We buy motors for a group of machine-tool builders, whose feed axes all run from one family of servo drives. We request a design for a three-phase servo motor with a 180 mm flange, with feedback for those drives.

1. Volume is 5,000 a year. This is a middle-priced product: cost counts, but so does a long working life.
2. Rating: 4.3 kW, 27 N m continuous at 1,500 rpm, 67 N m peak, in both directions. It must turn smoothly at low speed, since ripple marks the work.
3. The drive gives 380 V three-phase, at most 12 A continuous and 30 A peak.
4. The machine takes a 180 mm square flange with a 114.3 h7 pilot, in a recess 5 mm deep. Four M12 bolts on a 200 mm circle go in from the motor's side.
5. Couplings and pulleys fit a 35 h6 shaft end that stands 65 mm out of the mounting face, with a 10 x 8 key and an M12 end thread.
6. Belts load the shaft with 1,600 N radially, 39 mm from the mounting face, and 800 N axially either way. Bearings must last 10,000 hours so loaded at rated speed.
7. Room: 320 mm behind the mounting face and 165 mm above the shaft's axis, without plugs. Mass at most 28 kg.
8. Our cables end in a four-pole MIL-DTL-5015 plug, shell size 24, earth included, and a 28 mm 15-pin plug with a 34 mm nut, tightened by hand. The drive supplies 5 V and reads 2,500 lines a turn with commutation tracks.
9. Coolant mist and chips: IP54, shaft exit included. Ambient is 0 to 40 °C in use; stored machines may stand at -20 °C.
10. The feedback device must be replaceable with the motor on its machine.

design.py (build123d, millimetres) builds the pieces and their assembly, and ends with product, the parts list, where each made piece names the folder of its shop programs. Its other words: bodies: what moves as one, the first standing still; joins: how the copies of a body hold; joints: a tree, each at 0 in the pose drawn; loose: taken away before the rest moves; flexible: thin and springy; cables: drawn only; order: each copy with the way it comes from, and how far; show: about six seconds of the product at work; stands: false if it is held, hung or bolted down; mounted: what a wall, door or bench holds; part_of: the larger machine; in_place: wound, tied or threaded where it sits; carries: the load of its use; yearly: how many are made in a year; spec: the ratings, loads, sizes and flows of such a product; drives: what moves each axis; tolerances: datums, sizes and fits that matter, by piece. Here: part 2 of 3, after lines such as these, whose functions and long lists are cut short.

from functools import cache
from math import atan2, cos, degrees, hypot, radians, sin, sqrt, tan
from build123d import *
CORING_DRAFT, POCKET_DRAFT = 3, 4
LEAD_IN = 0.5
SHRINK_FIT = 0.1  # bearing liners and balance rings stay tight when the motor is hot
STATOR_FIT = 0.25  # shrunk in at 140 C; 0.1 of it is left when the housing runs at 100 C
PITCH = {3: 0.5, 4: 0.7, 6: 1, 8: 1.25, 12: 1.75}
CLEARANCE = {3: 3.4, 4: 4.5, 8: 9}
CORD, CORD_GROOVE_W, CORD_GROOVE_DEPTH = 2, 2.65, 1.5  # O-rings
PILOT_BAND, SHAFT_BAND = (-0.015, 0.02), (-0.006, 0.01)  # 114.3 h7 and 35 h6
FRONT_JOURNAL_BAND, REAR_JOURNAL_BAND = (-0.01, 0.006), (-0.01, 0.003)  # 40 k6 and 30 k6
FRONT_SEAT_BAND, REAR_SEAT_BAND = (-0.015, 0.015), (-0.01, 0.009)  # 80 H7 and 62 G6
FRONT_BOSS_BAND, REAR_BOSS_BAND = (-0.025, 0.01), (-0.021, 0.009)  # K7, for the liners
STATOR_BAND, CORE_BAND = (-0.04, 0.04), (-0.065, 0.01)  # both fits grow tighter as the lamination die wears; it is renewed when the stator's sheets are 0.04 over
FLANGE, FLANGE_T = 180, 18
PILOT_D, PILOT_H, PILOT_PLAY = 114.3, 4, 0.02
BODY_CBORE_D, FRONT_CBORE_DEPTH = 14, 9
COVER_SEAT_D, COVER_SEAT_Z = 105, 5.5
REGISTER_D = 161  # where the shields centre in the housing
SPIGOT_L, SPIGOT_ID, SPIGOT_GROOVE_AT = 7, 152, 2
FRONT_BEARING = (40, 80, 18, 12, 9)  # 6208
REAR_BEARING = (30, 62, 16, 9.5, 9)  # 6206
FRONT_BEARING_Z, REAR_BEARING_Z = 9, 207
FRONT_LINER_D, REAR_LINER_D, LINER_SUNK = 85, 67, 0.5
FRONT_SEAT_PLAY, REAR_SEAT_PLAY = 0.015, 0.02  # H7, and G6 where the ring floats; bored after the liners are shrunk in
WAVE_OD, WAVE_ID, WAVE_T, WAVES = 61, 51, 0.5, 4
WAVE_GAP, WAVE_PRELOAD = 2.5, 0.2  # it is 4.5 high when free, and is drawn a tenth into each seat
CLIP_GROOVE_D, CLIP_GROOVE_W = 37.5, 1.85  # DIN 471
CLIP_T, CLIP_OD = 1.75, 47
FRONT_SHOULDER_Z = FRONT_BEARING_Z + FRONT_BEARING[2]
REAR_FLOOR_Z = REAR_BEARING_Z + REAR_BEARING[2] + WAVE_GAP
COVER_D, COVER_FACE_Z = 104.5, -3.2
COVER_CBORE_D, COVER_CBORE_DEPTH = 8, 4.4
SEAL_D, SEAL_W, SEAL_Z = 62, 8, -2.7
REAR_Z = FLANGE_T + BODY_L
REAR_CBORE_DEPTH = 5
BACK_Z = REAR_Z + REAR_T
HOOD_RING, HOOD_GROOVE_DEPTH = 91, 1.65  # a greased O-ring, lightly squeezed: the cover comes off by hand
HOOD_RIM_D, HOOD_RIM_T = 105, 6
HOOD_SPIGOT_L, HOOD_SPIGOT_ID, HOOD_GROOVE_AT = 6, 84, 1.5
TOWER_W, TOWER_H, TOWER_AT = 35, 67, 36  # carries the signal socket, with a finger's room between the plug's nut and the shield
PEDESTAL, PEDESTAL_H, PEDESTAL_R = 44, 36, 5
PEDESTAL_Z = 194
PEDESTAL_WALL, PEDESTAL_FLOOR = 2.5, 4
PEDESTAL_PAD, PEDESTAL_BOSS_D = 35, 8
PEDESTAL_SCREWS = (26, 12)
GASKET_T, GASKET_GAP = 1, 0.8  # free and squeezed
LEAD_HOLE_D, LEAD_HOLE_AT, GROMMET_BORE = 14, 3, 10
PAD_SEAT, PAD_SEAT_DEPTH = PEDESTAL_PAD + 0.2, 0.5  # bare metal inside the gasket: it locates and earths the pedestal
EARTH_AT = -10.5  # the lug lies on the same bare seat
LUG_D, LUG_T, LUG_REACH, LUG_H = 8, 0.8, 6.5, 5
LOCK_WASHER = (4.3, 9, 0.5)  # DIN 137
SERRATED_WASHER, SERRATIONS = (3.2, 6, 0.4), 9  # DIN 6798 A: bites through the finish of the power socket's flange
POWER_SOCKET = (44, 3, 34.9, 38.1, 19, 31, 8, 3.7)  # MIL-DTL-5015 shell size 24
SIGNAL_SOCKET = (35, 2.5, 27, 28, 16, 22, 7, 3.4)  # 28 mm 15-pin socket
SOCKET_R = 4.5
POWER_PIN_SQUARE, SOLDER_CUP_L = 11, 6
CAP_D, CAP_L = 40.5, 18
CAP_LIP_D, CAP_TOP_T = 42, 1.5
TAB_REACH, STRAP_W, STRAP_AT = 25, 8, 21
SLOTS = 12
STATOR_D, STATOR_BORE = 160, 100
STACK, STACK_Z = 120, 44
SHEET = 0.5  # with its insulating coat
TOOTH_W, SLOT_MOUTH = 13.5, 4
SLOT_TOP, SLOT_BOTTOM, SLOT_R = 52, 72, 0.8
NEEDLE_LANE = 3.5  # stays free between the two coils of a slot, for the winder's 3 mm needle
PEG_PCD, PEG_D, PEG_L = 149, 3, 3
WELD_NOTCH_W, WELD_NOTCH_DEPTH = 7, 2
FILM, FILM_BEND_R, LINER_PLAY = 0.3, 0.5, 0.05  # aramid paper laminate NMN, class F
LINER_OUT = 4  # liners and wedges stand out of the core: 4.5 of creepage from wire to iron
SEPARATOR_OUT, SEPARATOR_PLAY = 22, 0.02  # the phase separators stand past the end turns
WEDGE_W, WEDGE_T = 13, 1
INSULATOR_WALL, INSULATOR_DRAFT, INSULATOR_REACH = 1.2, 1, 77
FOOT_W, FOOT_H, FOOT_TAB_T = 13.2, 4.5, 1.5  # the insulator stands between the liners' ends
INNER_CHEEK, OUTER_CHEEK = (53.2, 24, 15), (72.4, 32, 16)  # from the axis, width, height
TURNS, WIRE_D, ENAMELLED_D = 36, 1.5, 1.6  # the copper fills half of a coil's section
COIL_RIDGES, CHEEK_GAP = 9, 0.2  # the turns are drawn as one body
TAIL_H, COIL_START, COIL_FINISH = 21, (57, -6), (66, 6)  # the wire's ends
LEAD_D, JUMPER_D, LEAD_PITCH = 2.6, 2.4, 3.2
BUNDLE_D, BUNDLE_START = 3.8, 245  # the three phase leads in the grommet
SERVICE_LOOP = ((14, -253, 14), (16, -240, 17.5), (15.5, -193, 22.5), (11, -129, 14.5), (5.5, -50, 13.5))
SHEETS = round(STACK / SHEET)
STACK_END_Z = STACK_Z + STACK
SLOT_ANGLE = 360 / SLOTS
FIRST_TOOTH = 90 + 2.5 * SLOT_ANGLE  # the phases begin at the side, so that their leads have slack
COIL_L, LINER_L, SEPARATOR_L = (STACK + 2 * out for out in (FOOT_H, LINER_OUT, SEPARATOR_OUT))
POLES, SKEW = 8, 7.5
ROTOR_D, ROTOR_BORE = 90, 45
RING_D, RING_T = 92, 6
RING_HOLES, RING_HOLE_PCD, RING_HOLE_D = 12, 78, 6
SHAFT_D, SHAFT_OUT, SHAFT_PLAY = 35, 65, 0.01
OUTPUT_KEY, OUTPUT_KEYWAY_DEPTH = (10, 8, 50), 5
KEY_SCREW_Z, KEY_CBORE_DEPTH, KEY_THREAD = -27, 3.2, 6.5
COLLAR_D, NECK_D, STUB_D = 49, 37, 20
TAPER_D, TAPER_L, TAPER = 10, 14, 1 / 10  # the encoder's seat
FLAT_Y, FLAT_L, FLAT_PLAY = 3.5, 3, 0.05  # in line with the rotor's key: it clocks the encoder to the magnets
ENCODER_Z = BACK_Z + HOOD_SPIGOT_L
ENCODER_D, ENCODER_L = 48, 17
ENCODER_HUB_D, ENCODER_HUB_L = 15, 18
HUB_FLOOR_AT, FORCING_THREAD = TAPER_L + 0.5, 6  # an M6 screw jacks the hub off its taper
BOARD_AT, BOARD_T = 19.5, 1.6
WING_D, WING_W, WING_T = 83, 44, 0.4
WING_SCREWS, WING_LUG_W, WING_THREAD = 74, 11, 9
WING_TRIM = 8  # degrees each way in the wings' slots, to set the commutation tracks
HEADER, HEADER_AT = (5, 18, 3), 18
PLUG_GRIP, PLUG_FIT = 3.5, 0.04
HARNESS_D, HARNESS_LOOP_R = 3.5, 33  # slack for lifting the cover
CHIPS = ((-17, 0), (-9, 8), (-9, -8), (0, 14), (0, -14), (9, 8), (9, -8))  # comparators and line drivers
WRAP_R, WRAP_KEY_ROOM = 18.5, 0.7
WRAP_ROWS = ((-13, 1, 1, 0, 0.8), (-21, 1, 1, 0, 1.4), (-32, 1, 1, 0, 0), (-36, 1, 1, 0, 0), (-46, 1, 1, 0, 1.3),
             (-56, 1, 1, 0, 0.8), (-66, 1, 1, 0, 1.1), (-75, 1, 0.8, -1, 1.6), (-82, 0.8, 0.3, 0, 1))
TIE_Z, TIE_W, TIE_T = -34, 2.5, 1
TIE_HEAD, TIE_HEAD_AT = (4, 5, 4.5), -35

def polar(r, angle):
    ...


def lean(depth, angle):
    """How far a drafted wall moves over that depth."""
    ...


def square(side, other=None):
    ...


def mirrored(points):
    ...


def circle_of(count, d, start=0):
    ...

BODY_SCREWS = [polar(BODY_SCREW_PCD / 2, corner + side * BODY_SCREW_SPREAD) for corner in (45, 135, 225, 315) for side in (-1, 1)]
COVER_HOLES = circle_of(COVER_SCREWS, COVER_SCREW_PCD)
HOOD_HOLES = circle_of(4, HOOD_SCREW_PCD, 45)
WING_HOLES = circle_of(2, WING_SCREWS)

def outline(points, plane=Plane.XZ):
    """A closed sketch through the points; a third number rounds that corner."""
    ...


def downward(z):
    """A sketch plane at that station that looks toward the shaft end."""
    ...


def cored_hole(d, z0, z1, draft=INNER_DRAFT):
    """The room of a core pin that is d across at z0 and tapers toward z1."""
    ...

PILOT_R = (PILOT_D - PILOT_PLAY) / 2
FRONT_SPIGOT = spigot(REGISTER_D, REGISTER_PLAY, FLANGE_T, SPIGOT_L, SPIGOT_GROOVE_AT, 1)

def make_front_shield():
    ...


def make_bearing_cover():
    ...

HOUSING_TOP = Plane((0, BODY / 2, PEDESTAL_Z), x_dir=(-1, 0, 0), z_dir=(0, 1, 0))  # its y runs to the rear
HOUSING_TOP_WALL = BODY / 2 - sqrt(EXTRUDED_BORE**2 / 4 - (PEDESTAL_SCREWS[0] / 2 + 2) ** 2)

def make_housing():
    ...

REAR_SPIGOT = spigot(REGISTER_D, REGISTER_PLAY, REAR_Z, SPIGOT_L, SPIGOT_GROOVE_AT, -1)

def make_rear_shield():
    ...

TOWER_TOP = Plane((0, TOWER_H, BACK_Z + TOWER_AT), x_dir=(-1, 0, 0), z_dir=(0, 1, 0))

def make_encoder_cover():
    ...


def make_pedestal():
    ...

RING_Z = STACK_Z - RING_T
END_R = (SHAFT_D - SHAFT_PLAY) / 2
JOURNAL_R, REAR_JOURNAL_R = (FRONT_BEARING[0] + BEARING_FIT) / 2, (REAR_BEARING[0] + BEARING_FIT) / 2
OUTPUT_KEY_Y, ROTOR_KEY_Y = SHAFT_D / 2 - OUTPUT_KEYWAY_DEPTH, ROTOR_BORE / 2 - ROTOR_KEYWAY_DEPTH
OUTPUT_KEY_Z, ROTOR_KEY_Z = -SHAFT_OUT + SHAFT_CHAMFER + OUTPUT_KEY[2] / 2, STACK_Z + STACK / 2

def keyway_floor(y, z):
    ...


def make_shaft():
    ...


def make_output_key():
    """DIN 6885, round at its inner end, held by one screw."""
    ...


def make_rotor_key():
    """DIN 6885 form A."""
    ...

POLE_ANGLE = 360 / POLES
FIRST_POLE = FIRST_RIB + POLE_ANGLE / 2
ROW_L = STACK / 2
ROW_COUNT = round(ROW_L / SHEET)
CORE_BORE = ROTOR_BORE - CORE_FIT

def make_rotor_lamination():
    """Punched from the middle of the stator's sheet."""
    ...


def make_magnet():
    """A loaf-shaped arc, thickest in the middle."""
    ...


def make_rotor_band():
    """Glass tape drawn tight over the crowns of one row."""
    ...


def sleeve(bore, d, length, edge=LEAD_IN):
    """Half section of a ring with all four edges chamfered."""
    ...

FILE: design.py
RING_BORE = ROTOR_BORE - SHRINK_FIT


def make_balance_ring():
    """Its holes take the balancing weights."""
    with BuildPart() as ring:
        revolve(outline(sleeve(RING_BORE, RING_D, RING_T)), Axis.Z)
        with Locations((0, 0, RING_T)), PolarLocations(RING_HOLE_PCD / 2, RING_HOLES):
            Hole(RING_HOLE_D / 2, RING_T)
    return ring.part


# ---------------------------------------------------------------- stator

def slot_half_width(r, inset=0):
    """Half the slot's width at that distance along its middle line, with its flanks moved in."""
    return lean(r, SLOT_ANGLE / 2) - (TOOTH_W / 2 + inset) / cos(radians(SLOT_ANGLE / 2))


SLOT = mirrored([(STATOR_BORE / 2 - 2, SLOT_MOUTH / 2), (SLOT_TOP, SLOT_MOUTH / 2), (SLOT_TOP, slot_half_width(SLOT_TOP)), (SLOT_BOTTOM, slot_half_width(SLOT_BOTTOM), SLOT_R)])
STATOR_OD = STATOR_D + STATOR_FIT
WELD_NOTCH = mirrored([(STATOR_D / 2 + out, WELD_NOTCH_W / 2 + out) for out in (WELD_NOTCH_DEPTH, -WELD_NOTCH_DEPTH)])
WELD_NOTCHES = SLOTS // 2
PEG_WINDOW = PEG_D + 0.1
LINER_LIP, LINER_FLOOR = SLOT_TOP + LINER_PLAY, SLOT_BOTTOM - LINER_PLAY


def make_stator_lamination():
    """The first tooth lies on x. Six notches behind the teeth take the weld seams of the stack, and the keys of the shrinking fixture."""
    with BuildPart() as lamination:
        with BuildSketch() as blank:
            Circle(STATOR_OD / 2)
            Circle(STATOR_BORE / 2, mode=Mode.SUBTRACT)
            with PolarLocations(0, SLOTS, SLOT_ANGLE / 2):
                add(outline(SLOT, Plane.XY), mode=Mode.SUBTRACT)
            with PolarLocations(PEG_PCD / 2, SLOTS):
                Rectangle(PEG_WINDOW, PEG_WINDOW, mode=Mode.SUBTRACT)
            with PolarLocations(0, WELD_NOTCHES):
                add(outline(WELD_NOTCH, Plane.XY), mode=Mode.SUBTRACT)
        extrude(blank.sketch, SHEET)
    return lamination.part


def liner_section():
    """A creased trough that lines the slot's floor and flanks."""
    lip, floor = LINER_LIP + FILM * sin(radians(SLOT_ANGLE / 2)), LINER_FLOOR - FILM
    outside = mirrored([(LINER_LIP, slot_half_width(LINER_LIP, LINER_PLAY)), (LINER_FLOOR, slot_half_width(LINER_FLOOR, LINER_PLAY), FILM_BEND_R + FILM)])
    inside = mirrored([(lip, slot_half_width(lip, LINER_PLAY + FILM)), (floor, slot_half_width(floor, LINER_PLAY + FILM), FILM_BEND_R)])
    return outline([*outside, *inside[::-1]], Plane.XY)


def make_slot_liner():
    with BuildPart() as liner:
        extrude(liner_section(), LINER_L, dir=(0, 0, 1))
    return liner.part


SEPARATOR_R = NEEDLE_LANE / 2 - SEPARATOR_PLAY
SEPARATOR_LIP, SEPARATOR_FOLD = LINER_LIP + WEDGE_T + LINER_PLAY, LINER_FLOOR - FILM - LINER_PLAY - SEPARATOR_R


def make_phase_separator():
    """Folded double, it fills the needle's lane from the slot's floor to the wedge, with one leaf against each phase."""
    with BuildPart() as separator:
        with BuildSketch(), Locations((SEPARATOR_LIP, 0)):
            for r, mode in ((SEPARATOR_R, Mode.ADD), (SEPARATOR_R - FILM, Mode.SUBTRACT)):
                SlotCenterToCenter(2 * (SEPARATOR_FOLD - SEPARATOR_LIP), 2 * r, mode=mode)
            Rectangle(SLOT_BOTTOM, NEEDLE_LANE, align=(Align.MIN, Align.CENTER), mode=Mode.INTERSECT)
        extrude(amount=SEPARATOR_L)
    return separator.part


def make_slot_wedge():
    with BuildPart() as wedge:
        Box(LINER_L, WEDGE_W, WEDGE_T, align=(Align.CENTER, Align.CENTER, Align.MIN))
    return wedge.part


NOSE_R = TOOTH_W / 2 + LINER_PLAY + FILM


def cheek(at, width, height):
    """An upright cheek of the end insulator, drafted all round."""
    slope = lean(height, INSULATOR_DRAFT)
    with BuildPart() as wall:
        extrude(outline([(-width / 2, 0), (width / 2, 0), (width / 2 - 2 * slope, height, height / 2), (-width / 2 + 2 * slope, height, height / 2)], Plane.YZ.offset(at - 1)), INSULATOR_WALL + 2, dir=(1, 0, 0))
        extrude(outline([(at - slope / 2, 0), (at + INSULATOR_WALL + slope / 2, 0), (at + INSULATOR_WALL - slope / 2, height + 1), (at + slope / 2, height + 1)]), width, both=True, mode=Mode.INTERSECT)
    return wall.part


def insulator_step():
    """The room over the tab that carries the peg, behind the outer cheek."""
    back, floor = OUTER_CHEEK[0] + INSULATOR_WALL + lean(OUTER_CHEEK[2], INSULATOR_DRAFT) / 2, FOOT_TAB_T - FOOT_H
    with BuildPart() as step:
        extrude(outline([(back, 0), (back + lean(-floor, POCKET_DRAFT), floor, 0.5), (2 * back, floor), (2 * back, 0)]), 2 * FOOT_W, both=True)
    return step.part


def make_end_insulator():
    """Caps one end of a tooth: the wire turns round its nose, between the cheeks. The top of its foot is z = 0."""
    start, end = INNER_CHEEK[0] + INSULATOR_WALL, OUTER_CHEEK[0]
    with BuildPart() as insulator:
        with BuildSketch(Plane.YZ.offset(start - 1)):
            Circle(NOSE_R)
            Rectangle(2 * NOSE_R, NOSE_R, align=(Align.CENTER, Align.MIN), mode=Mode.INTERSECT)
        extrude(amount=end - start + 2)
        add(cheek(*INNER_CHEEK))
        add(cheek(*OUTER_CHEEK))
        with BuildSketch(downward(0)), Locations(((INNER_CHEEK[0] + INSULATOR_REACH) / 2, 0)):
            RectangleRounded(INSULATOR_REACH - INNER_CHEEK[0], FOOT_W, 1)
        extrude(amount=FOOT_H, taper=INSULATOR_DRAFT)
        add(insulator_step(), mode=Mode.SUBTRACT)
        with Locations((PEG_PCD / 2, 0, -FOOT_H)):
            add(cored_hole(PEG_D, 0, -PEG_L, 2 * INSULATOR_DRAFT))
        # cored out from below
        hollow = FOOT_W / 2 - INSULATOR_WALL
        half = [(start, 0), (start + lean(hollow, POCKET_DRAFT), hollow, 0.8), (end - lean(hollow, POCKET_DRAFT), hollow, 0.8), (end, 0)]
        revolve(outline(half, Plane.XY), Axis.X, 180, mode=Mode.SUBTRACT)
        extrude(outline([*half, *mirrored(half[1:3])[2:]], Plane.XY), FOOT_H, dir=(0, 0, -1), mode=Mode.SUBTRACT)
    return insulator.part


def coil_section(z):
    """One side of a coil, with the ridges of its outer layer; x runs out along the tooth."""
    start, end = INNER_CHEEK[0] + INSULATOR_WALL + CHEEK_GAP, OUTER_CHEEK[0] - CHEEK_GAP
    lane = NEEDLE_LANE / 2 / cos(radians(SLOT_ANGLE / 2))
    steps = [start + k * ENAMELLED_D / 2 for k in range(2 * COIL_RIDGES + 1)]
    layer = [(x, lean(x, SLOT_ANGLE / 2) - lane - (0 if k % 2 else ENAMELLED_D / 8)) for k, x in enumerate(steps)]
    return outline([(end, NOSE_R, FILM_BEND_R), *layer[::-1], (start, NOSE_R)], Plane.XY.offset(z))


def make_coil():
    """The wire as it lies round one tooth, with its two ends standing at the rear. The middle of the core is z = 0."""
    with BuildPart() as coil:
        extrude(coil_section(-COIL_L / 2), COIL_L, dir=(0, 0, 1))
        mirror(about=Plane.XZ)
        revolve(coil_section(COIL_L / 2), Axis((0, 0, COIL_L / 2), (1, 0, 0)), 180)
        revolve(coil_section(-COIL_L / 2), Axis((0, 0, -COIL_L / 2), (-1, 0, 0)), 180)
        with BuildSketch(Plane.XY.offset(COIL_L / 2 + NOSE_R)), Locations(COIL_START, COIL_FINISH):
            Circle(WIRE_D / 2)
        extrude(amount=TAIL_H - NOSE_R)
    return coil.part


# ---------------------------------------------------------------- bearings and seals

def bearing_ring(sizes, inner):
    """The inner ring with balls and cage, or the outer ring with its two seals."""
    bore, d, width, ball, balls = sizes
    pitch = (bore + d) / 4
    land = 0.3 * ball
    with BuildPart() as ring:
        if inner:
            revolve(outline([(bore / 2, 0, 1), (pitch - land, 0), (pitch - land, width), (bore / 2, width, 1)]), Axis.Z)
            revolve(outline([(pitch - 1, width / 2 - 1), (pitch + 1, width / 2 - 1), (pitch + 1, width / 2 + 1), (pitch - 1, width / 2 + 1)]), Axis.Z)
            with Locations((0, 0, width / 2)), PolarLocations(pitch, balls, 90):
                Sphere(ball / 2)
        else:
            lip = pitch - land + 0.05
            half = [(d / 2, 0, 1), (pitch + land, 0), (pitch + land, 0.5), (lip, 0.5), (lip, 1.5), (pitch + land, 1.5)]
            revolve(outline([*half, *[(p[0], width - p[1], *p[2:]) for p in half[::-1]]]), Axis.Z)
            with Locations((0, 0, width / 2)):
                Torus(pitch, ball / 2 + 0.05, mode=Mode.SUBTRACT)
    return ring.part


def make_front_inner_ring():
    return bearing_ring(FRONT_BEARING, True)


def make_front_outer_ring():
    return bearing_ring(FRONT_BEARING, False)


def make_rear_inner_ring():
    return bearing_ring(REAR_BEARING, True)


def make_rear_outer_ring():
    return bearing_ring(REAR_BEARING, False)


# Bore as finished in the shield, outside, length. The bearing cover's O-ring lies on the end of the front liner.
FRONT_LINER = (FRONT_BEARING[1] + FRONT_SEAT_PLAY, FRONT_LINER_D + SHRINK_FIT, FRONT_SHOULDER_Z - COVER_SEAT_Z - CORD_GROOVE_DEPTH)
REAR_LINER = (REAR_BEARING[1] + REAR_SEAT_PLAY, REAR_LINER_D + SHRINK_FIT, REAR_FLOOR_Z - REAR_BEARING_Z - LINER_SUNK)


def make_front_liner():
    with BuildPart() as liner:
        revolve(outline(sleeve(*FRONT_LINER)), Axis.Z)
    return liner.part


def make_rear_liner():
    with BuildPart() as liner:
        revolve(outline(sleeve(*REAR_LINER)), Axis.Z)
    return liner.part


def make_wave_washer():
    """Preloads both bearings through the rear outer ring."""
    steps = 12
    rise = (WAVE_GAP + WAVE_PRELOAD - WAVE_T) / 2
    with BuildPart(mode=Mode.PRIVATE) as wave:
        for k in range(steps + 1):
            with BuildSketch(Plane.XZ.rotated((0, 0, k * 360 / WAVES / steps))):
                with Locations(((WAVE_OD + WAVE_ID) / 4, rise * cos(radians(k * 360 / steps)))):
                    Rectangle((WAVE_OD - WAVE_ID) / 2, WAVE_T)
        loft()
    with BuildPart() as washer:
        with PolarLocations(0, WAVES):
            add(wave.part)
    return washer.part


def make_circlip():
    with BuildPart() as clip:
        with BuildSketch():
            with Locations((0, -1)):
                Circle(CLIP_OD / 2 - 1)
            with Locations((0, CLIP_GROOVE_D / 2 + 2)):
                RectangleRounded(16, 8, 2)
                Rectangle(3, 10, mode=Mode.SUBTRACT)
            Circle(CLIP_GROOVE_D / 2, mode=Mode.SUBTRACT)
            with Locations((0, CLIP_GROOVE_D / 2 + 3)), GridLocations(9, 0, 2, 1):
                Circle(1.25, mode=Mode.SUBTRACT)
        extrude(amount=CLIP_T)
    return clip.part


def make_lip_seal():
    """Its closed face is z = 0; the lip is drawn as it lies before the shaft spreads it."""
    outer, shaft = SEAL_D / 2 + 0.1, SHAFT_D / 2
    with BuildPart() as seal:
        revolve(outline([(shaft, 0.3), (shaft + 1.5, 0), (shaft + 3, 0), (shaft + 3.5, 0.8), (shaft + 5.5, 0.8), (shaft + 6, 0), (outer - LEAD_IN, 0), (outer, LEAD_IN),
                         (outer, SEAL_W - 1), (outer - LEAD_IN, SEAL_W), (outer - 2.2, SEAL_W), (outer - 2.2, 2.5), (shaft + 2.5, 2.5), (shaft + 2.5, SEAL_W - 1),
                         (shaft + 1, SEAL_W - 1), (shaft - 0.3, SEAL_W - 2.5), (shaft + 1, 2)]), Axis.Z)
    return seal.part


def o_ring(bore):
    with BuildPart() as ring:
        Torus((bore + CORD) / 2, CORD / 2)
    return ring.part


def make_shield_o_ring():
    return o_ring(REGISTER_D - 2 * CORD_GROOVE_DEPTH)


def make_cover_o_ring():
    return o_ring(HOOD_RING)


def make_bearing_o_ring():
    return o_ring(FRONT_BEARING[1])


def make_pedestal_gasket():
    with BuildPart() as gasket:
        with BuildSketch():
            RectangleRounded(PEDESTAL, PEDESTAL, PEDESTAL_R)
            RectangleRounded(PEDESTAL_PAD + 1, PEDESTAL_PAD + 1, PEDESTAL_R, mode=Mode.SUBTRACT)
        extrude(amount=GASKET_T)
    return gasket.part


def make_grommet():
    bore, hole, wall = GROMMET_BORE / 2, LEAD_HOLE_D / 2, HOUSING_TOP_WALL - PAD_SEAT_DEPTH - 0.8
    with BuildPart() as grommet:
        revolve(outline([(bore, 1.5, 0.6), (hole + 1.5, 1.5, 0.6), (hole + 1.5, 0), (hole, 0), (hole, -wall), (hole + 0.8, -wall), (hole - 0.5, -wall - 2), (bore, -wall - 2, 0.6)]), Axis.Z)
    return grommet.part


# ---------------------------------------------------------------- encoder: z = 0 is the plane of its wings

BOARD_POSTS = circle_of(4, ENCODER_D - 6, 45)
BOARD_TOP = BOARD_AT + BOARD_T


def make_encoder_body():
    with BuildPart() as body:
        bore = ENCODER_HUB_D / 2 + 0.05
        revolve(outline([(bore, WING_T), (ENCODER_D / 2, WING_T, 0.5), (ENCODER_D / 2, ENCODER_L, 0.5), (bore, ENCODER_L)]), Axis.Z)
        with BuildSketch(Plane.XY.offset(ENCODER_L)), Locations(*BOARD_POSTS):
            Circle(2)
        extrude(amount=BOARD_AT - ENCODER_L)
    return body.part


def make_encoder_hub():
    """Its bore is the 1:10 taper of the shaft, with a step that meets the flat. The hub screw passes through the forcing thread."""
    start, thread = 1, FORCING_THREAD / 2
    taper = lambda z: ((TAPER_D - z * TAPER) / 2, z)
    with BuildPart() as hub:
        revolve(outline([taper(start), (ENCODER_HUB_D / 2, start), (ENCODER_HUB_D / 2, ENCODER_HUB_L), (thread, ENCODER_HUB_L), (thread, HUB_FLOOR_AT), taper(HUB_FLOOR_AT)]), Axis.Z)
        with Locations((0, FLAT_Y + FLAT_PLAY, HUB_FLOOR_AT)):
            Box(TAPER_D, 1, FLAT_L, align=(Align.CENTER, Align.MIN, Align.MAX))
    return hub.part


def make_encoder_mount():
    """Stiff against turning, soft along the shaft; its screws stand in arc slots."""
    with BuildPart() as mount:
        with BuildSketch():
            Circle(WING_D / 2)
            Rectangle(WING_D, WING_W, mode=Mode.INTERSECT)
            Circle(STUB_D / 2 + 1, mode=Mode.SUBTRACT)
            for side in (0, 180):
                SlotArc(CenterArc((0, 0), WING_SCREWS / 2, side - WING_TRIM, 2 * WING_TRIM, mode=Mode.PRIVATE), CLEARANCE[4], mode=Mode.SUBTRACT)
                SlotArc(CenterArc((0, 0), ENCODER_D / 2 + 3.5, side - 28, 56, mode=Mode.PRIVATE), 6, mode=Mode.SUBTRACT)
        extrude(amount=WING_T)
    return mount.part


def make_encoder_board():
    with BuildPart() as board:
        with BuildSketch(Plane.XY.offset(BOARD_AT)):
            Circle(ENCODER_D / 2)
            Circle(5, mode=Mode.SUBTRACT)
        extrude(amount=BOARD_T)
    return board.part


def make_encoder_chip():
    """An SO-16 package with its leads."""
    with BuildPart() as chip:
        Box(4, 10, 1.6, align=(Align.CENTER, Align.CENTER, Align.MIN))
        with GridLocations(0, 1.27, 1, 8):
            Box(6, 0.4, 0.6, align=(Align.CENTER, Align.CENTER, Align.MIN))
    return chip.part


def make_encoder_header():
    width, length, height = HEADER
    with BuildPart() as header:
        Box(width, length, height, align=(Align.CENTER, Align.CENTER, Align.MIN))
        with Locations((0, 0, 1)):
            Box(width - 1.6, length - 1.6, height, align=(Align.CENTER, Align.CENTER, Align.MIN), mode=Mode.SUBTRACT)
            Box(width, 2.1, height, align=(Align.MIN, Align.CENTER, Align.MIN), mode=Mode.SUBTRACT)  # keyway
    return header.part


def make_encoder_plug():
    width, length, height = HEADER
    with BuildPart() as plug:
        with Locations((0, 0, 1)):
            Box(width - 1.6, length - 1.6 + PLUG_FIT, height - 1, align=(Align.CENTER, Align.CENTER, Align.MIN))
            Box(width / 2, 2, height - 1, align=(Align.MIN, Align.CENTER, Align.MIN))  # key
        with Locations((0, 0, height)):
            Box(width, length, PLUG_GRIP, align=(Align.CENTER, Align.CENTER, Align.MIN))
    return plug.part


# ---------------------------------------------------------------- sockets

def socket(sizes, pins, pin_d):
    """A flanged panel socket; its flange stands on z = 0."""
    flange, flange_t, holes, shell, height, rear, rear_l, hole_d = sizes
    with BuildPart() as body:
        with BuildSketch():
            RectangleRounded(flange, flange, SOCKET_R)
            with Locations(*square(holes)):
                Circle(hole_d / 2, mode=Mode.SUBTRACT)
        extrude(amount=flange_t)
        top, well = flange_t + height, shell / 2 - 2.5
        revolve(outline([(0, -rear_l), (rear / 2, -rear_l), (rear / 2, 0), (shell / 2, 0), (shell / 2, top - 1), (shell / 2 - 1, top), (well, top), (well, flange_t + 1), (0, flange_t + 1)]), Axis.Z)
        with Locations((0, well, flange_t)):
            Box(2, 3, height - 1, align=(Align.CENTER, Align.CENTER, Align.MIN))  # key
        with BuildSketch(Plane.XY.offset(-rear_l - SOLDER_CUP_L)), Locations(*pins):
            Circle(pin_d / 2)
        extrude(amount=SOLDER_CUP_L + rear_l + top - 4)
    return body.part


def make_power_socket():
    return socket(POWER_SOCKET, square(POWER_PIN_SQUARE), 3.6)


def make_dust_cap():
    """Cap, strap and flange gasket in one rubber moulding; the socket's flange stands on z = 0."""
    flange, flange_t, holes, shell, height, rear, *_ = POWER_SOCKET
    top, low = flange_t + height + CAP_TOP_T, -GASKET_GAP
    with BuildPart() as cap:
        revolve(outline([(0, top), (CAP_LIP_D / 2, top), (CAP_LIP_D / 2, top - CAP_TOP_T), (CAP_D / 2, top - CAP_TOP_T), (CAP_D / 2, top - CAP_L), (shell / 2, top - CAP_L), (shell / 2, top - CAP_TOP_T), (0, top - CAP_TOP_T)]), Axis.Z)
        with BuildSketch(Plane.XY.offset(top - CAP_TOP_T)):
            SlotOverall(2 * TAB_REACH, STRAP_W)
        extrude(amount=CAP_TOP_T)
        with BuildSketch(Plane.XY.offset(low)):
            RectangleRounded(flange, flange, SOCKET_R)
            Circle(rear / 2 + 0.2, mode=Mode.SUBTRACT)
            with Locations(*square(holes)):
                Circle(CLEARANCE[3] / 2, mode=Mode.SUBTRACT)
        extrude(amount=GASKET_T)
        middle, loop = (top + low) / 2, (top - low) / 2
        with BuildSketch(Plane.XZ):
            with BuildLine():
                Polyline((-STRAP_AT, top), (-CAP_D / 2, top), (-CAP_D / 2, top - GASKET_T), (-STRAP_AT, top - GASKET_T))
                ThreePointArc((-STRAP_AT, top - GASKET_T), (-STRAP_AT - loop + GASKET_T, middle), (-STRAP_AT, low + GASKET_T))
                Polyline((-STRAP_AT, low + GASKET_T), (-CAP_D / 2, low + GASKET_T), (-CAP_D / 2, low), (-STRAP_AT, low))
                ThreePointArc((-STRAP_AT, low), (-STRAP_AT - loop, middle), (-STRAP_AT, top))
            make_face()
        extrude(amount=STRAP_W / 2, both=True)
    return cap.part


def make_signal_socket():
    return socket(SIGNAL_SOCKET, [*circle_of(10, 16), *circle_of(5, 8)], 1.5)


def make_signal_gasket():
    flange, _, holes, _, _, rear, *_ = SIGNAL_SOCKET
    with BuildPart() as gasket:
        with BuildSketch():
            RectangleRounded(flange, flange, SOCKET_R)
            Circle(rear / 2 + 0.2, mode=Mode.SUBTRACT)
            with Locations(*square(holes)):
                Circle(CLEARANCE[3] / 2, mode=Mode.SUBTRACT)
        extrude(amount=GASKET_T)
    return gasket.part


def make_earth_lug():
    """An angled ring terminal: its crimp barrel stands upright beside the eye."""
    with BuildPart() as lug:
        with BuildSketch():
            Circle(LUG_D / 2)
            Rectangle(LUG_REACH, 3, align=(Align.MIN, Align.CENTER))
            Circle(CLEARANCE[4] / 2, mode=Mode.SUBTRACT)
        extrude(amount=LUG_T)
        with Locations((LUG_REACH, 0, 0)):
            Cylinder(2, LUG_H, align=(Align.CENTER, Align.CENTER, Align.MIN))
    return lug.part


# ---------------------------------------------------------------- screws and packing

def cap_screw(size, length):
    """ISO 4762."""
    head, key = {3: (5.5, 2.5), 4: (7, 3), 8: (13, 6)}[size]
    edge = size / 10
    with BuildPart() as screw:
        revolve(outline([(0, -length), (size / 2 - edge, -length), (size / 2, edge - length), (size / 2, 0), (head / 2, 0), (head / 2, size - edge), (head / 2 - edge, size), (0, size)]), Axis.Z)
        with BuildSketch(Plane.XY.offset(size)):
            RegularPolygon(key / 2, 6, major_radius=False)
        extrude(amount=-0.55 * size, mode=Mode.SUBTRACT)
    return screw.part


def pan_screw(size, length):
    """ISO 7045."""
    head, height = {3: (5.6, 2.4), 4: (8, 3.1)}[size]
    edge = size / 10
    with BuildPart() as screw:
        revolve(outline([(0, -length), (size / 2 - edge, -length), (size / 2, edge - length), (size / 2, 0), (head / 2, 0), (head / 2, height, height / 2), (0, height)]), Axis.Z)
        with BuildSketch(Plane.XY.offset(height)), PolarLocations(0, 2, 0, 180):
            Rectangle(size, size / 5)
        extrude(amount=-height / 2, mode=Mode.SUBTRACT)
    return screw.part


def make_lock_washer():
    bore, d, thickness = LOCK_WASHER
    with BuildPart() as washer:
        with BuildSketch():
            Circle(d / 2)
            Circle(bore / 2, mode=Mode.SUBTRACT)
        extrude(amount=thickness)
    return washer.part


def make_serrated_washer():
    """Drawn as it lies when it is pressed flat."""
    bore, d, thickness = SERRATED_WASHER
    with BuildPart() as washer:
        with BuildSketch():
            Circle(d / 2)
            Circle(bore / 2, mode=Mode.SUBTRACT)
            with PolarLocations(d / 2, SERRATIONS):
                Rectangle(d / 5, thickness, mode=Mode.SUBTRACT)
        extrude(amount=thickness)
    return washer.part


def wrap_section(wide=1, high=1, drop=0, crease=0, phase=0):
    """The paper's outline round shaft and key; every third corner stands out as a crease."""
    key = (OUTPUT_KEY[0] / 2 + WRAP_KEY_ROOM, OUTPUT_KEY_Y + OUTPUT_KEY[1] + WRAP_KEY_ROOM)
    side = [*[polar(WRAP_R, angle) for angle in range(-77, 54, 26)], key]
    corners = [*side, *[(-x, y) for x, y in side[::-1]]]
    swell = [1 + crease / WRAP_R * ((k + phase) % 3 == 0) for k in range(len(corners))]
    return [(x * wide * f, y * high * f - drop) for (x, y), f in zip(corners, swell)]


def make_shaft_wrap():
    with BuildPart() as wrap:
        loft([outline(wrap_section(*row[1:], k), Plane.XY.offset(row[0])) for k, row in enumerate(WRAP_ROWS)], ruled=True)
        with BuildSketch(Plane.XY.offset(-SHAFT_OUT)):
            Circle(SHAFT_D / 2 + 0.03)
            Rectangle(OUTPUT_KEY[0] + 0.1, OUTPUT_KEY_Y + OUTPUT_KEY[1] + 0.05, align=(Align.CENTER, Align.MIN))
        extrude(amount=SHAFT_OUT, mode=Mode.SUBTRACT)
    return wrap.part


def make_wrap_tie():
    with BuildPart() as tie:
        with BuildSketch() as strap:
            add(outline(wrap_section(), Plane.XY))
            offset(amount=TIE_T)
        extrude(strap.sketch, TIE_W / 2, both=True)
        with PolarLocations(WRAP_R + TIE_HEAD[0] / 2, 1, TIE_HEAD_AT):
            Box(*TIE_HEAD)
        extrude(outline(wrap_section(), Plane.XY), TIE_HEAD[2], both=True, mode=Mode.SUBTRACT)
    return tie.part


# ---------------------------------------------------------------- places

MOTOR = Location(Plane((0, 0, FLANGE / 2), x_dir=(-1, 0, 0), z_dir=(0, 1, 0)))
ON_TOP = MOTOR * Location(HOUSING_TOP)
ON_EARTH = ON_TOP * Pos(0, EARTH_AT, -PAD_SEAT_DEPTH)
ON_GROMMET = ON_TOP * Pos(0, LEAD_HOLE_AT, -PAD_SEAT_DEPTH)
ON_PEDESTAL = ON_TOP * Pos(0, 0, PEDESTAL_H + GASKET_GAP)
ON_TOWER = MOTOR * Location(TOWER_TOP)
ON_ENCODER = MOTOR * Pos(0, 0, ENCODER_Z)
ON_HEADER = ON_ENCODER * Pos(HEADER_AT, 0, BOARD_TOP)
OVER = Rot(0, 180, 0)
TEETH = [MOTOR * Rot(0, 0, FIRST_TOOTH + k * SLOT_ANGLE) for k in range(SLOTS)]
SLOT_PLACES = [tooth * Rot(0, 0, SLOT_ANGLE / 2) for tooth in TEETH]
ROWS = [MOTOR * Pos(0, 0, STACK_Z + ROW_L / 2), MOTOR * Pos(0, 0, STACK_END_Z - ROW_L / 2) * OVER]
MAGNET_PLACES = [row * Rot(0, 0, FIRST_POLE + k * POLE_ANGLE) for row in ROWS for k in range(POLES)]
ROW_SHEETS = [Pos(0, 0, k * SHEET - ROW_L / 2) for k in range(ROW_COUNT)]
CORE_PLACES = [*[ROWS[0] * sheet for sheet in ROW_SHEETS], *[ROWS[1] * sheet for sheet in ROW_SHEETS[::-1]]]
GROOVE_MIDDLE = SPIGOT_GROOVE_AT + CORD_GROOVE_W / 2

if __name__ == "__main__":
    stator_lamination, rotor_lamination = make_stator_lamination(), make_rotor_lamination()
    slot_liner, slot_wedge, end_insulator, coil = make_slot_liner(), make_slot_wedge(), make_end_insulator(), make_coil()
    phase_separator, serrated_washer = make_phase_separator(), make_serrated_washer()
    magnet, rotor_band, balance_ring, shield_o_ring, chip = make_magnet(), make_rotor_band(), make_balance_ring(), make_shield_o_ring(), make_encoder_chip()
    m8x25, m8x20, m4x14, m4x12, m4x8, m3x10 = cap_screw(8, 25), cap_screw(8, 20), cap_screw(4, 14), cap_screw(4, 12), cap_screw(4, 8), pan_screw(3, 10)
    assembly = Compound(children=[
        MOTOR * make_housing(),  # Housing-1
        MOTOR * make_front_shield(),  # Front shield-1
        MOTOR * make_bearing_cover(),  # Bearing cover-1
        MOTOR * make_rear_shield(),  # Rear shield-1
        MOTOR * make_encoder_cover(),  # Encoder cover-1
        *[TEETH[0] * Pos(0, 0, STACK_Z + k * SHEET) * stator_lamination for k in range(SHEETS)],  # Stator lamination
        *[slot * Pos(0, 0, STACK_Z - LINER_OUT) * slot_liner for slot in SLOT_PLACES],  # Slot liner
        *[slot * Pos(0, 0, STACK_Z - SEPARATOR_OUT) * phase_separator for slot in SLOT_PLACES],  # Phase separator
        *[slot * Pos(LINER_LIP, 0, STACK_Z + STACK / 2) * Rot(0, 90, 0) * slot_wedge for slot in SLOT_PLACES],  # Slot wedge
        *[tooth * end * end_insulator for end in (Pos(0, 0, STACK_Z - FOOT_H) * Rot(180, 0, 0), Pos(0, 0, STACK_END_Z + FOOT_H)) for tooth in TEETH],  # End insulator
        *[tooth * Pos(0, 0, STACK_Z + STACK / 2) * coil for tooth in TEETH],  # Coil
        MOTOR * make_shaft(),  # Shaft-1
        MOTOR * Location(keyway_floor(OUTPUT_KEY_Y, OUTPUT_KEY_Z)) * make_output_key(),  # Output key-1
        MOTOR * Location(keyway_floor(OUTPUT_KEY_Y + OUTPUT_KEY[1] - KEY_CBORE_DEPTH, KEY_SCREW_Z)) * cap_screw(3, 10),  # Key screw-1
        MOTOR * Location(keyway_floor(ROTOR_KEY_Y, ROTOR_KEY_Z)) * make_rotor_key(),  # Rotor key-1
        *[place * rotor_lamination for place in CORE_PLACES],  # Rotor lamination
        *[place * magnet for place in MAGNET_PLACES],  # Magnet
        *[row * Rot(0, 0, FIRST_POLE) * rotor_band for row in ROWS],  # Rotor band
        *[MOTOR * Pos(0, 0, z) * balance_ring for z in (RING_Z, STACK_END_Z)],  # Balance ring
        MOTOR * Pos(0, 0, COVER_SEAT_Z + CORD_GROOVE_DEPTH) * make_front_liner(),  # Front liner-1
        MOTOR * Pos(0, 0, COVER_SEAT_Z + CORD_GROOVE_DEPTH / 2) * make_bearing_o_ring(),  # Bearing O-ring-1
        MOTOR * Pos(0, 0, FRONT_BEARING_Z) * make_front_inner_ring(),  # Front bearing inner ring-1
        MOTOR * Pos(0, 0, FRONT_BEARING_Z) * make_front_outer_ring(),  # Front bearing outer ring-1
        MOTOR * Pos(0, 0, FRONT_BEARING_Z - CLIP_T) * make_circlip(),  # Circlip-1
        MOTOR * Pos(0, 0, SEAL_Z) * make_lip_seal(),  # Lip seal-1
        MOTOR * Pos(0, 0, REAR_BEARING_Z + LINER_SUNK) * make_rear_liner(),  # Rear liner-1
        MOTOR * Pos(0, 0, REAR_BEARING_Z) * make_rear_inner_ring(),  # Rear bearing inner ring-1
        MOTOR * Pos(0, 0, REAR_BEARING_Z) * make_rear_outer_ring(),  # Rear bearing outer ring-1
        MOTOR * Pos(0, 0, REAR_FLOOR_Z - WAVE_GAP / 2) * make_wave_washer(),  # Wave washer-1

        *[MOTOR * Pos(0, 0, z) * shield_o_ring for z in (FLANGE_T + GROOVE_MIDDLE, REAR_Z - GROOVE_MIDDLE)],  # Shield O-ring
        MOTOR * Pos(0, 0, BACK_Z + HOOD_GROOVE_AT + CORD_GROOVE_W / 2) * make_cover_o_ring(),  # Cover O-ring-1
        ON_ENCODER * make_encoder_body(),  # Encoder body-1
        ON_ENCODER * make_encoder_hub(),  # Encoder hub-1
        ON_ENCODER * make_encoder_mount(),  # Encoder mount-1
        ON_ENCODER * make_encoder_board(),  # Encoder board-1
        *[ON_ENCODER * Pos(x, y, BOARD_TOP) * chip for x, y in CHIPS],  # Encoder chip
        ON_HEADER * make_encoder_header(),  # Encoder header-1
        ON_HEADER * make_encoder_plug(),  # Encoder plug-1
        ON_TOWER * Pos(0, 0, (GASKET_GAP - GASKET_T) / 2) * make_signal_gasket(),  # Signal gasket-1
        ON_TOWER * Pos(0, 0, GASKET_GAP) * make_signal_socket(),  # Signal socket-1
        ON_GROMMET * make_grommet(),  # Grommet-1
        ON_EARTH * Rot(0, 0, 180) * make_earth_lug(),  # Earth lug-1
        ON_EARTH * Pos(0, 0, LUG_T) * make_lock_washer(),  # Earth washer-1
        ON_TOP * Pos(0, 0, (GASKET_GAP - GASKET_T) / 2) * make_pedestal_gasket(),  # Pedestal gasket-1
        ON_TOP * make_pedestal(),  # Pedestal-1
        ON_PEDESTAL * make_power_socket(),  # Power socket-1
        ON_PEDESTAL * make_dust_cap(),  # Dust cap-1
        *[MOTOR * Pos(x, y, FRONT_CBORE_DEPTH) * OVER * m8x25 for x, y in BODY_SCREWS],  # Front screw
        *[MOTOR * Pos(x, y, BACK_Z - REAR_CBORE_DEPTH) * m8x20 for x, y in BODY_SCREWS],  # Rear screw
        *[MOTOR * Pos(x, y, COVER_FACE_Z + COVER_CBORE_DEPTH) * OVER * m4x12 for x, y in COVER_HOLES],  # Bearing cover screw
        *[MOTOR * Pos(x, y, BACK_Z + HOOD_RIM_T) * m4x14 for x, y in HOOD_HOLES],  # Encoder cover screw
        ON_ENCODER * Pos(0, 0, ENCODER_HUB_L) * pan_screw(4, 12),  # Hub screw-1
        *[ON_ENCODER * Pos(x, y, WING_T) * m4x8 for x, y in WING_HOLES],  # Mount screw
        *[ON_TOP * Pos(x, y, PEDESTAL_FLOOR) * m4x12 for x, y in square(*PEDESTAL_SCREWS)],  # Pedestal screw
        ON_EARTH * Pos(0, 0, LUG_T + LOCK_WASHER[2]) * pan_screw(4, 8),  # Earth screw-1
        *[ON_PEDESTAL * Pos(x, y, POWER_SOCKET[1]) * serrated_washer for x, y in square(POWER_SOCKET[2])],  # Socket washer
        *[ON_PEDESTAL * Pos(x, y, POWER_SOCKET[1] + SERRATED_WASHER[2]) * m3x10 for x, y in square(POWER_SOCKET[2])],  # Power socket screw
        *[ON_TOWER * Pos(x, y, GASKET_GAP + SIGNAL_SOCKET[1]) * m3x10 for x, y in square(SIGNAL_SOCKET[2])],  # Signal socket screw
        MOTOR * make_shaft_wrap(),  # Shaft wrap-1
        MOTOR * Pos(0, 0, TIE_Z) * make_wrap_tie(),  # Wrap tie-1
    ])


# ---------------------------------------------------------------- wiring

def point(place, *at):
    return [round(v, 2) for v in (place * Pos(*at)).position]


def way(place, *along):
    return [round(v, 3) for v in ((place * Pos(*along)).position - place.position).normalized()]


def through(place, at, along):
    return ["frame", point(place, *at), way(place, *along)]


TAIL_Z = STACK_END_Z + FOOT_H + TAIL_H
POWER_CUP_Z = -POWER_SOCKET[6] - SOLDER_CUP_L
START_R, FINISH_R = hypot(*COIL_START), hypot(*COIL_FINISH)
START_ANGLE, FINISH_ANGLE = (degrees(atan2(y, x)) for x, y in (COIL_START, COIL_FINISH))


def round_the_end(tooth, start, end, steps):
    """A sleeved wire round the rear winding ends, from one (radius, angle) to another."""
    rise, turn = end[0] - start[0], end[1] - start[1]
    spots = [(start[0] + rise * k / steps, start[1] + turn * k / steps) for k in range(steps + 1)]
    return [through(TEETH[tooth] * Rot(0, 0, angle), (r, 0, TAIL_Z - WIRE_D / 2), (rise, r * radians(turn), 0)) for r, angle in spots]


def loop(place, r, start, end, steps):
    """Points along a helix, from one (angle, height) to another."""
    turn, rise = end[0] - start[0], end[1] - start[1]
    return [through(place * Rot(0, 0, start[0] + turn * k / steps), (r, 0, start[1] + rise * k / steps), (0, r * radians(turn), rise)) for k in range(steps + 1)]


def service_loop(start, rows, pin):
    """From a place where the lead stands upright, round inside the pedestal, up into its solder cup."""
    angle = degrees(atan2(pin[1], pin[0]))
    cup = (*pin, PEDESTAL_H + GASKET_GAP + POWER_CUP_Z)
    path = Spline(start, *[(*polar(r, angle + turn), height) for r, turn, height in rows], cup, tangents=[(0, 0, 1), (0, 0, 1)], tangent_scalars=[1, 1])
    steps = round(path.length / (2 * LEAD_D))
    return [through(ON_TOP, path @ (k / steps), path % (k / steps)) for k in range(steps + 1)]


def phase_lead(tooth, pin):
    """From a coil's start along the winding end, to which it is laced, up through the grommet and round its service loop."""
    x, y = circle_of(3, BUNDLE_D, BUNDLE_START)[tooth]
    station = PEDESTAL_Z + LEAD_HOLE_AT + (tooth - 1) * LEAD_PITCH
    return [*loop(MOTOR, START_R, (FIRST_TOOTH + tooth * SLOT_ANGLE + START_ANGLE, TAIL_Z), (90 + SLOT_ANGLE / 2, station), tooth + 2),
            through(ON_GROMMET, (x, y, -HOUSING_TOP_WALL - 2), (0, 0, 1)), *service_loop((x, LEAD_HOLE_AT + y, -HOUSING_TOP_WALL / 2), SERVICE_LOOP, pin)]


def earth_lead(pin):
    """From the lug into the same coil of slack as the phase leads."""
    return service_loop((-LUG_REACH, EARTH_AT, LUG_H - PAD_SEAT_DEPTH), SERVICE_LOOP[1:], pin)


def harness():
    """From the plug round the encoder, up to the signal socket."""
    plug = HEADER[2] + PLUG_GRIP / 2
    return [through(ON_HEADER, (0, -HEADER[1] / 2, plug), (0, -1, 0)),
            *loop(MOTOR, HARNESS_LOOP_R, (-90, ENCODER_Z + BOARD_TOP + plug), (-240, BACK_Z + TOWER_AT), 4),
            through(ON_TOWER, (0, 0, GASKET_GAP - SIGNAL_SOCKET[6] - SOLDER_CUP_L), (0, 0, 1))]


def copies(name, count, first=1):
    return [f"{name}-{k}" for k in range(first, first + count)]


def put(names, side, travel):
    return {"put": [names] if isinstance(names, str) else names, "from": side, "travel": travel}


def fit(d, z, size):
    """The band of the diameter d at that station."""
    return {"at": [0, 0, z], "d": d, "size": size}


def lands(profile):
    """The bands of a shield's spigot, on both sides of its O-ring."""
    return [fit(2 * r, (z0 + z1) / 2, "js7") for (r, z0), (_, z1) in (profile[0:2], profile[4:6])]


FRONT, REAR, UP = [0, -1, 0], [0, 1, 0], [0, 0, 1]
PIN_W, PIN_EARTH, PIN_U, PIN_V = square(POWER_PIN_SQUARE)
STATOR_SHEETS, CORE_SHEETS = copies("Stator lamination", SHEETS), copies("Rotor lamination", 2 * ROW_COUNT)
PACKS = {"front pack": CORE_SHEETS[:ROW_COUNT], "rear pack": CORE_SHEETS[ROW_COUNT:]}
ENCODER = "incremental encoder 48 mm, 2500 lines with UVW tracks, 5 V 0.2 A, taper hub with flat and forcing thread, slotted spring mount"
ENCODER_PARTS = ["Encoder body-1", "Encoder hub-1", "Encoder mount-1", "Encoder board-1", "Encoder header-1", *copies("Encoder chip", len(CHIPS))]
POWER = "panel socket MS3102A24-22P, 4 pins, 500 V 46 A, with tethered dust cap and gasket"
SIGNAL = "panel socket 28 mm, 15 pins, 5 A, with gasket"
BLACK = "#25272b paint"

product = {
    "name": "180 mm flange AC servo motor, 4.3 kW",
    "yearly": 5000,
    "pieces": {
        "Housing": {"folder": "housing", "material": "aluminium 6063-T6", "finish": BLACK},
        "Front shield": {"folder": "front_shield", "material": "aluminium A380", "finish": "aluminium", "inside": BLACK},
        "Bearing cover": {"folder": "bearing_cover", "material": "aluminium A380", "finish": "aluminium", "inside": BLACK},
        "Rear shield": {"folder": "rear_shield", "material": "aluminium A380", "finish": BLACK},
        "Encoder cover": {"folder": "encoder_cover", "material": "aluminium A380", "finish": BLACK},
        "Pedestal": {"folder": "pedestal", "material": "aluminium A380", "finish": BLACK},
        "Pedestal gasket": {"folder": "pedestal_gasket", "material": "rubber NBR", "finish": "black rubber"},
        "Stator lamination": {"folder": "stator_lamination", "material": "electrical steel M400-50A", "finish": "steel"},
        # Liners and separators are class F aramid paper laminate (NMN), which is cut and creased like the shop's card
        "Slot liner": {"folder": "slot_liner", "material": "card", "finish": "#efe9d6 plastic"},
        "Phase separator": {"folder": "phase_separator", "material": "card", "finish": "#efe9d6 plastic"},
        "Slot wedge": {"folder": "slot_wedge", "material": "phenolic laminate", "finish": "#a9803c plastic"},
        "End insulator": {"folder": "end_insulator", "material": "PA6-GF30 V0", "finish": "#e3d3ab plastic"},
        "Shaft": {"folder": "shaft", "material": "steel C45", "finish": "steel"},
        "Rotor lamination": {"folder": "rotor_lamination", "material": "electrical steel M400-50A", "finish": "steel"},
        "Balance ring": {"folder": "balance_ring", "material": "aluminium 6061-T6", "finish": "aluminium"},
        "Front liner": {"folder": "front_liner", "material": "steel C45", "finish": "steel"},
        "Rear liner": {"folder": "rear_liner", "material": "steel C45", "finish": "steel"},
        "Coil": {"bought": f"enamelled copper winding wire {WIRE_D} mm, class F, {TURNS} turns", "material": "copper", "finish": "copper", "grams": 190},
        "Magnet": {"bought": "sintered NdFeB arc magnet N38SH, 60 x 33 x 4, nickel plated", "material": "NdFeB", "finish": "nickel", "grams": 49},
        "Rotor band": {"bought": "glass-fibre banding tape with epoxy, 0.3 mm", "material": "glass fibre", "finish": "#ddd6a8 plastic", "grams": 10},
        "Output key": {"bought": "parallel key DIN 6885 10x8x50, one round end, with screw hole", "material": "steel C45", "finish": "steel", "grams": 30},
        "Rotor key": {"bought": "parallel key DIN 6885 A 14x9x110", "material": "steel C45", "finish": "steel", "grams": 105},
        "Front bearing inner ring": {"bought": "ball bearing 6208-2RS C3, 40x80x18", "material": "bearing steel 100Cr6", "finish": "steel", "grams": 190},
        "Front bearing outer ring": {"bought": "ball bearing 6208-2RS C3, 40x80x18", "material": "bearing steel 100Cr6", "finish": "steel", "grams": 180},
        "Rear bearing inner ring": {"bought": "ball bearing 6206-2RS C3, 30x62x16", "material": "bearing steel 100Cr6", "finish": "steel", "grams": 100},
        "Rear bearing outer ring": {"bought": "ball bearing 6206-2RS C3, 30x62x16", "material": "bearing steel 100Cr6", "finish": "steel", "grams": 100},
        "Circlip": {"bought": "circlip DIN 471 40x1.75", "material": "spring steel", "finish": "blackened steel", "grams": 6, "flexible": True},
        "Wave washer": {"bought": "wave spring washer 61x51x0.5, four waves, 4.5 free, 110 N at 2.5", "material": "spring steel", "finish": "blackened steel", "grams": 4, "flexible": True},
        "Lip seal": {"bought": "shaft seal TC 35x62x8 NBR", "material": "rubber NBR", "finish": "black rubber", "grams": 22},
        "Shield O-ring": {"bought": "ORING 158x2", "material": "rubber NBR"},
        "Bearing O-ring": {"bought": "ORING 80x2", "material": "rubber NBR"},
        "Cover O-ring": {"bought": "ORING 91x2", "material": "rubber NBR"},
        "Encoder body": {"bought": ENCODER, "material": "aluminium", "finish": "aluminium", "grams": 70},
        "Encoder hub": {"bought": ENCODER, "material": "brass", "finish": "brass", "grams": 16,
                        "threads": [{"male": False, "d": FORCING_THREAD, "pitch": PITCH[FORCING_THREAD], "from": [0, 0, ENCODER_HUB_L], "to": [0, 0, HUB_FLOOR_AT]}]},
        "Encoder mount": {"bought": ENCODER, "material": "stainless spring steel 301", "finish": "stainless steel", "grams": 8},
        "Encoder board": {"bought": ENCODER, "material": "FR4", "finish": "#1c6b3a plastic", "grams": 6},
        "Encoder chip": {"bought": ENCODER, "material": "epoxy", "finish": "black plastic", "grams": 0.2},
        "Encoder header": {"bought": ENCODER, "material": "PA6", "finish": "black plastic", "grams": 0.5},
        "Encoder plug": {"bought": "keyed crimp plug, 15 ways", "material": "PA6", "finish": "white plastic", "grams": 1},
        "Signal socket": {"bought": SIGNAL, "material": "zinc", "finish": BLACK, "grams": 40},
        "Signal gasket": {"bought": SIGNAL, "material": "rubber NBR", "finish": "black rubber", "grams": 1},
        "Power socket": {"bought": POWER, "material": "aluminium", "finish": BLACK, "grams": 65},
        "Dust cap": {"bought": POWER, "material": "rubber NBR", "finish": "black rubber", "grams": 7},
        "Grommet": {"bought": "sleeve grommet for a 14 mm hole, 10 mm bore", "material": "rubber NBR", "finish": "black rubber", "grams": 2},
        "Earth lug": {"bought": "angled ring terminal M4 for 2.5 mm2", "material": "copper", "finish": "tin", "grams": 1},
        "Earth washer": {"bought": "DIN137 M4"},
        "Socket washer": {"bought": "serrated lock washer DIN 6798 A 3.2, captive on its screw", "material": "spring steel", "finish": "zinc steel", "grams": 0.06},
        # Every screw but the earth screw and the power socket's goes in with medium-strength thread locker.
        "Front screw": {"bought": "ISO4762 M8x25", "finish": "blackened steel"},
        "Rear screw": {"bought": "ISO4762 M8x20", "finish": "blackened steel"},
        "Bearing cover screw": {"bought": "ISO4762 M4x12", "finish": "blackened steel"},
        "Encoder cover screw": {"bought": "ISO4762 M4x14", "finish": "blackened steel"},
        "Hub screw": {"bought": "ISO7045 M4x12"},
        "Pedestal screw": {"bought": "ISO4762 M4x12"},
        "Key screw": {"bought": "ISO4762 M3x10"},
        "Mount screw": {"bought": "ISO4762 M4x8"},
        "Earth screw": {"bought": "ISO7045 M4x8"},
        "Power socket screw": {"bought": "ISO7045 M3x10", "finish": "blackened steel"},
        "Signal socket screw": {"bought": "ISO7045 M3x10", "finish": "blackened steel"},
        "Shaft wrap": {"bought": "anti-rust wrapping paper", "material": "paper", "finish": "#b98a5c plastic", "grams": 4},
        "Wrap tie": {"bought": "cable tie 2.5 x 150", "material": "PA6", "finish": "white plastic", "grams": 0.5},
    },
    "tolerances": {
        "Housing": {"features": [fit(REGISTER_D, FLANGE_T + SPIGOT_L, "H7"), fit(REGISTER_D, REAR_Z - SPIGOT_L, "H7"), fit(STATOR_D, STACK_Z, "H7")]},
        "Front shield": {"features": [fit(2 * PILOT_R, -PILOT_H / 2, PILOT_BAND), fit(FRONT_LINER_D, FRONT_BEARING_Z, FRONT_BOSS_BAND), *lands(FRONT_SPIGOT)]},
        "Rear shield": {"features": [fit(REAR_LINER_D, REAR_FLOOR_Z - WAVE_GAP, REAR_BOSS_BAND), *lands(REAR_SPIGOT)]},
        "Front liner": {"features": [fit(FRONT_LINER[0], FRONT_LINER[2] / 2, FRONT_SEAT_BAND), fit(FRONT_LINER[1], FRONT_LINER[2] / 2, "js7")]},
        "Rear liner": {"features": [fit(REAR_LINER[0], REAR_LINER[2] / 2, REAR_SEAT_BAND), fit(REAR_LINER[1], REAR_LINER[2] / 2, "js7")]},
        "Shaft": {"features": [fit(2 * END_R, OUTPUT_KEY_Z, SHAFT_BAND), fit(2 * JOURNAL_R, FRONT_BEARING_Z + FRONT_BEARING[2] / 2, FRONT_JOURNAL_BAND),
                               fit(2 * REAR_JOURNAL_R, REAR_BEARING_Z + REAR_BEARING[2] / 2, REAR_JOURNAL_BAND)]},
        "Balance ring": {"features": [fit(RING_BORE, RING_T / 2, "JS7")]},
        "Stator lamination": {"features": [fit(STATOR_OD, SHEET / 2, STATOR_BAND)]},
        "Rotor lamination": {"features": [fit(CORE_BORE, SHEET / 2, CORE_BAND)]},
    },
    "bodies": {
        "frame": ["Housing-1"],
        "rotor": ["Shaft-1", "Output key-1", "Key screw-1", "Rotor key-1", *CORE_SHEETS, *copies("Magnet", 2 * POLES), *copies("Rotor band", 2), *copies("Balance ring", 2),
                  "Front bearing inner ring-1", "Rear bearing inner ring-1", "Circlip-1", "Encoder hub-1", "Hub screw-1"],
        "packing": ["Shaft wrap-1", "Wrap tie-1"],
    },
    "joins": [
        *[[a, b, "weld"] for a, b in zip(STATOR_SHEETS, STATOR_SHEETS[1:])],
        *[[sheet, "Housing-1", "press"] for sheet in STATOR_SHEETS],
        # The bearing liners go in with retaining compound, which seals them too.
        ["Front liner-1", "Front shield-1", "press"], ["Rear liner-1", "Rear shield-1", "press"],
        # The dipping varnish bonds the whole winding.
        *[[f"End insulator-{k + 1}", STATOR_SHEETS[0 if k < SLOTS else -1], "glue"] for k in range(2 * SLOTS)],
        *[[f"Coil-{k % SLOTS + 1}", f"End insulator-{k + 1}", "glue"] for k in range(2 * SLOTS)],
        *[[f"Slot liner-{k + 1}", f"Coil-{k + 1}", "glue"] for k in range(SLOTS)],
        *[[f"Phase separator-{k + 1}", f"Coil-{k + 1}", "glue"] for k in range(SLOTS)],
        *[[f"Slot wedge-{k + 1}", f"Slot liner-{k + 1}", "glue"] for k in range(SLOTS)],
        # The rotor's sheets are baked into two packs with bonding varnish, on a mandrel; these are pressed on cold.
        *[[a, b, "glue"] for pack in PACKS.values() for a, b in zip(pack, pack[1:])],
        *[[f"Magnet-{k + 1}", CORE_SHEETS[ROW_COUNT // 2 + k // POLES * ROW_COUNT], "glue"] for k in range(2 * POLES)],
        *[[f"Magnet-{k + 1}", f"Rotor band-{k // POLES + 1}", "glue"] for k in range(2 * POLES)],
        *[[name, "Shaft-1", "press"] for name in (*CORE_SHEETS, "Rotor key-1", "Balance ring-1", "Balance ring-2", "Front bearing inner ring-1", "Rear bearing inner ring-1")],
        ["Lip seal-1", "Bearing cover-1", "press"], ["Wrap tie-1", "Shaft wrap-1", "tie"],
        ["Encoder plug-1", "Encoder header-1", "press"],  # its sprung contacts and latch hold it
    ],
    "joints": [
        {"name": "shaft", "type": "hinge", "on": "frame", "moves": "rotor", "at": point(MOTOR, 0, 0, 0), "axis": FRONT},
        {"name": "unwrap", "type": "slide", "on": "rotor", "moves": "packing", "at": point(MOTOR, 0, 0, -SHAFT_OUT), "axis": FRONT, "range": [0, 90], "loose": True},
    ],
    "drives": [{"joint": "shaft", "by": ["Coil-1", "Magnet-1"], "rated": 27.4, "peak": 67, "speed": 9000, "brake": False}],
    # Power: 380 V three-phase from the servo drive in its cabinet, 10 A rated and 27 A peak, through the power socket (46 A a pin).
    #   U, V, W: 2.5 mm2 FEP leads to coils 1, 2 and 3; jumpers put every third coil in series; coils 10, 11 and 12 end in the star link.
    #   Earth: 2.5 mm2 from the fourth pin to the lug, which has a bare seat and a screw of its own on the housing.
    #   The pedestal's bare pad is clamped to that seat; serrated washers, on screws in bare threads, bond the socket's shell to the pedestal.
    # Encoder: 5 V 0.2 A from the drive, through the signal socket and a 15-core harness (supply, A, B, Z, U, V, W in pairs, screen).
    # The motor has no brake or fan; fuses, overload model and stop circuit are the drive's.
    "cables": [
        {"d": LEAD_D, "finish": "#b3261e plastic", "through": phase_lead(0, PIN_U)},
        {"d": LEAD_D, "finish": "#d9b310 plastic", "through": phase_lead(1, PIN_V)},
        {"d": LEAD_D, "finish": "#2547a8 plastic", "through": phase_lead(2, PIN_W)},
        *[{"d": JUMPER_D, "finish": ("#b3261e plastic", "#d9b310 plastic", "#2547a8 plastic")[k % 3],
           "through": round_the_end(k, (FINISH_R, FINISH_ANGLE), (START_R, 3 * SLOT_ANGLE + START_ANGLE), 3)} for k in range(SLOTS - 3)],
        *[{"d": JUMPER_D, "finish": "black plastic", "through": round_the_end(k, (FINISH_R, FINISH_ANGLE), (FINISH_R, SLOT_ANGLE + FINISH_ANGLE), 2)} for k in (SLOTS - 3, SLOTS - 2)],
        {"d": LEAD_D, "finish": "#4f9a2a plastic", "through": earth_lead(PIN_EARTH)},
        {"d": HARNESS_D, "finish": "grey plastic", "through": harness()},
    ],
    "order": [
        {"group": "stator", "steps": [
            {"put": STATOR_SHEETS[:1]}, *[put(sheet, REAR, SHEET) for sheet in STATOR_SHEETS[1:]],
            put(copies("Slot liner", SLOTS), REAR, LINER_L + 1),
            put(copies("End insulator", SLOTS), FRONT, 10), put(copies("End insulator", SLOTS, SLOTS + 1), REAR, 10),
            {"put": copies("Coil", SLOTS), "in_place": "wound"},
            # The separators are pushed in from the bore, through the slots' mouths.
            *[put(f"Phase separator-{k + 1}", way(slot, -1, 0, 0), 25) for k, slot in enumerate(SLOT_PLACES)],
            put(copies("Slot wedge", SLOTS), FRONT, LINER_L + 25)]},
        *[{"group": name, "steps": [{"put": pack[:1]}, *[put(sheet, REAR, SHEET) for sheet in pack[1:]]]} for name, pack in PACKS.items()],
        # Each liner is shrunk into its shield at 140 C, and then bored true to the shield's spigot.
        {"group": "front end", "steps": [
            {"put": ["Front shield-1"]}, put("Front liner-1", FRONT, 35), put(["Front bearing inner ring-1", "Front bearing outer ring-1"], FRONT, 35), put("Shield O-ring-1", REAR, 15)]},
        {"group": "sealed cover", "steps": [{"put": ["Bearing cover-1"]}, put("Lip seal-1", FRONT, 15), put("Bearing O-ring-1", REAR, 10)]},
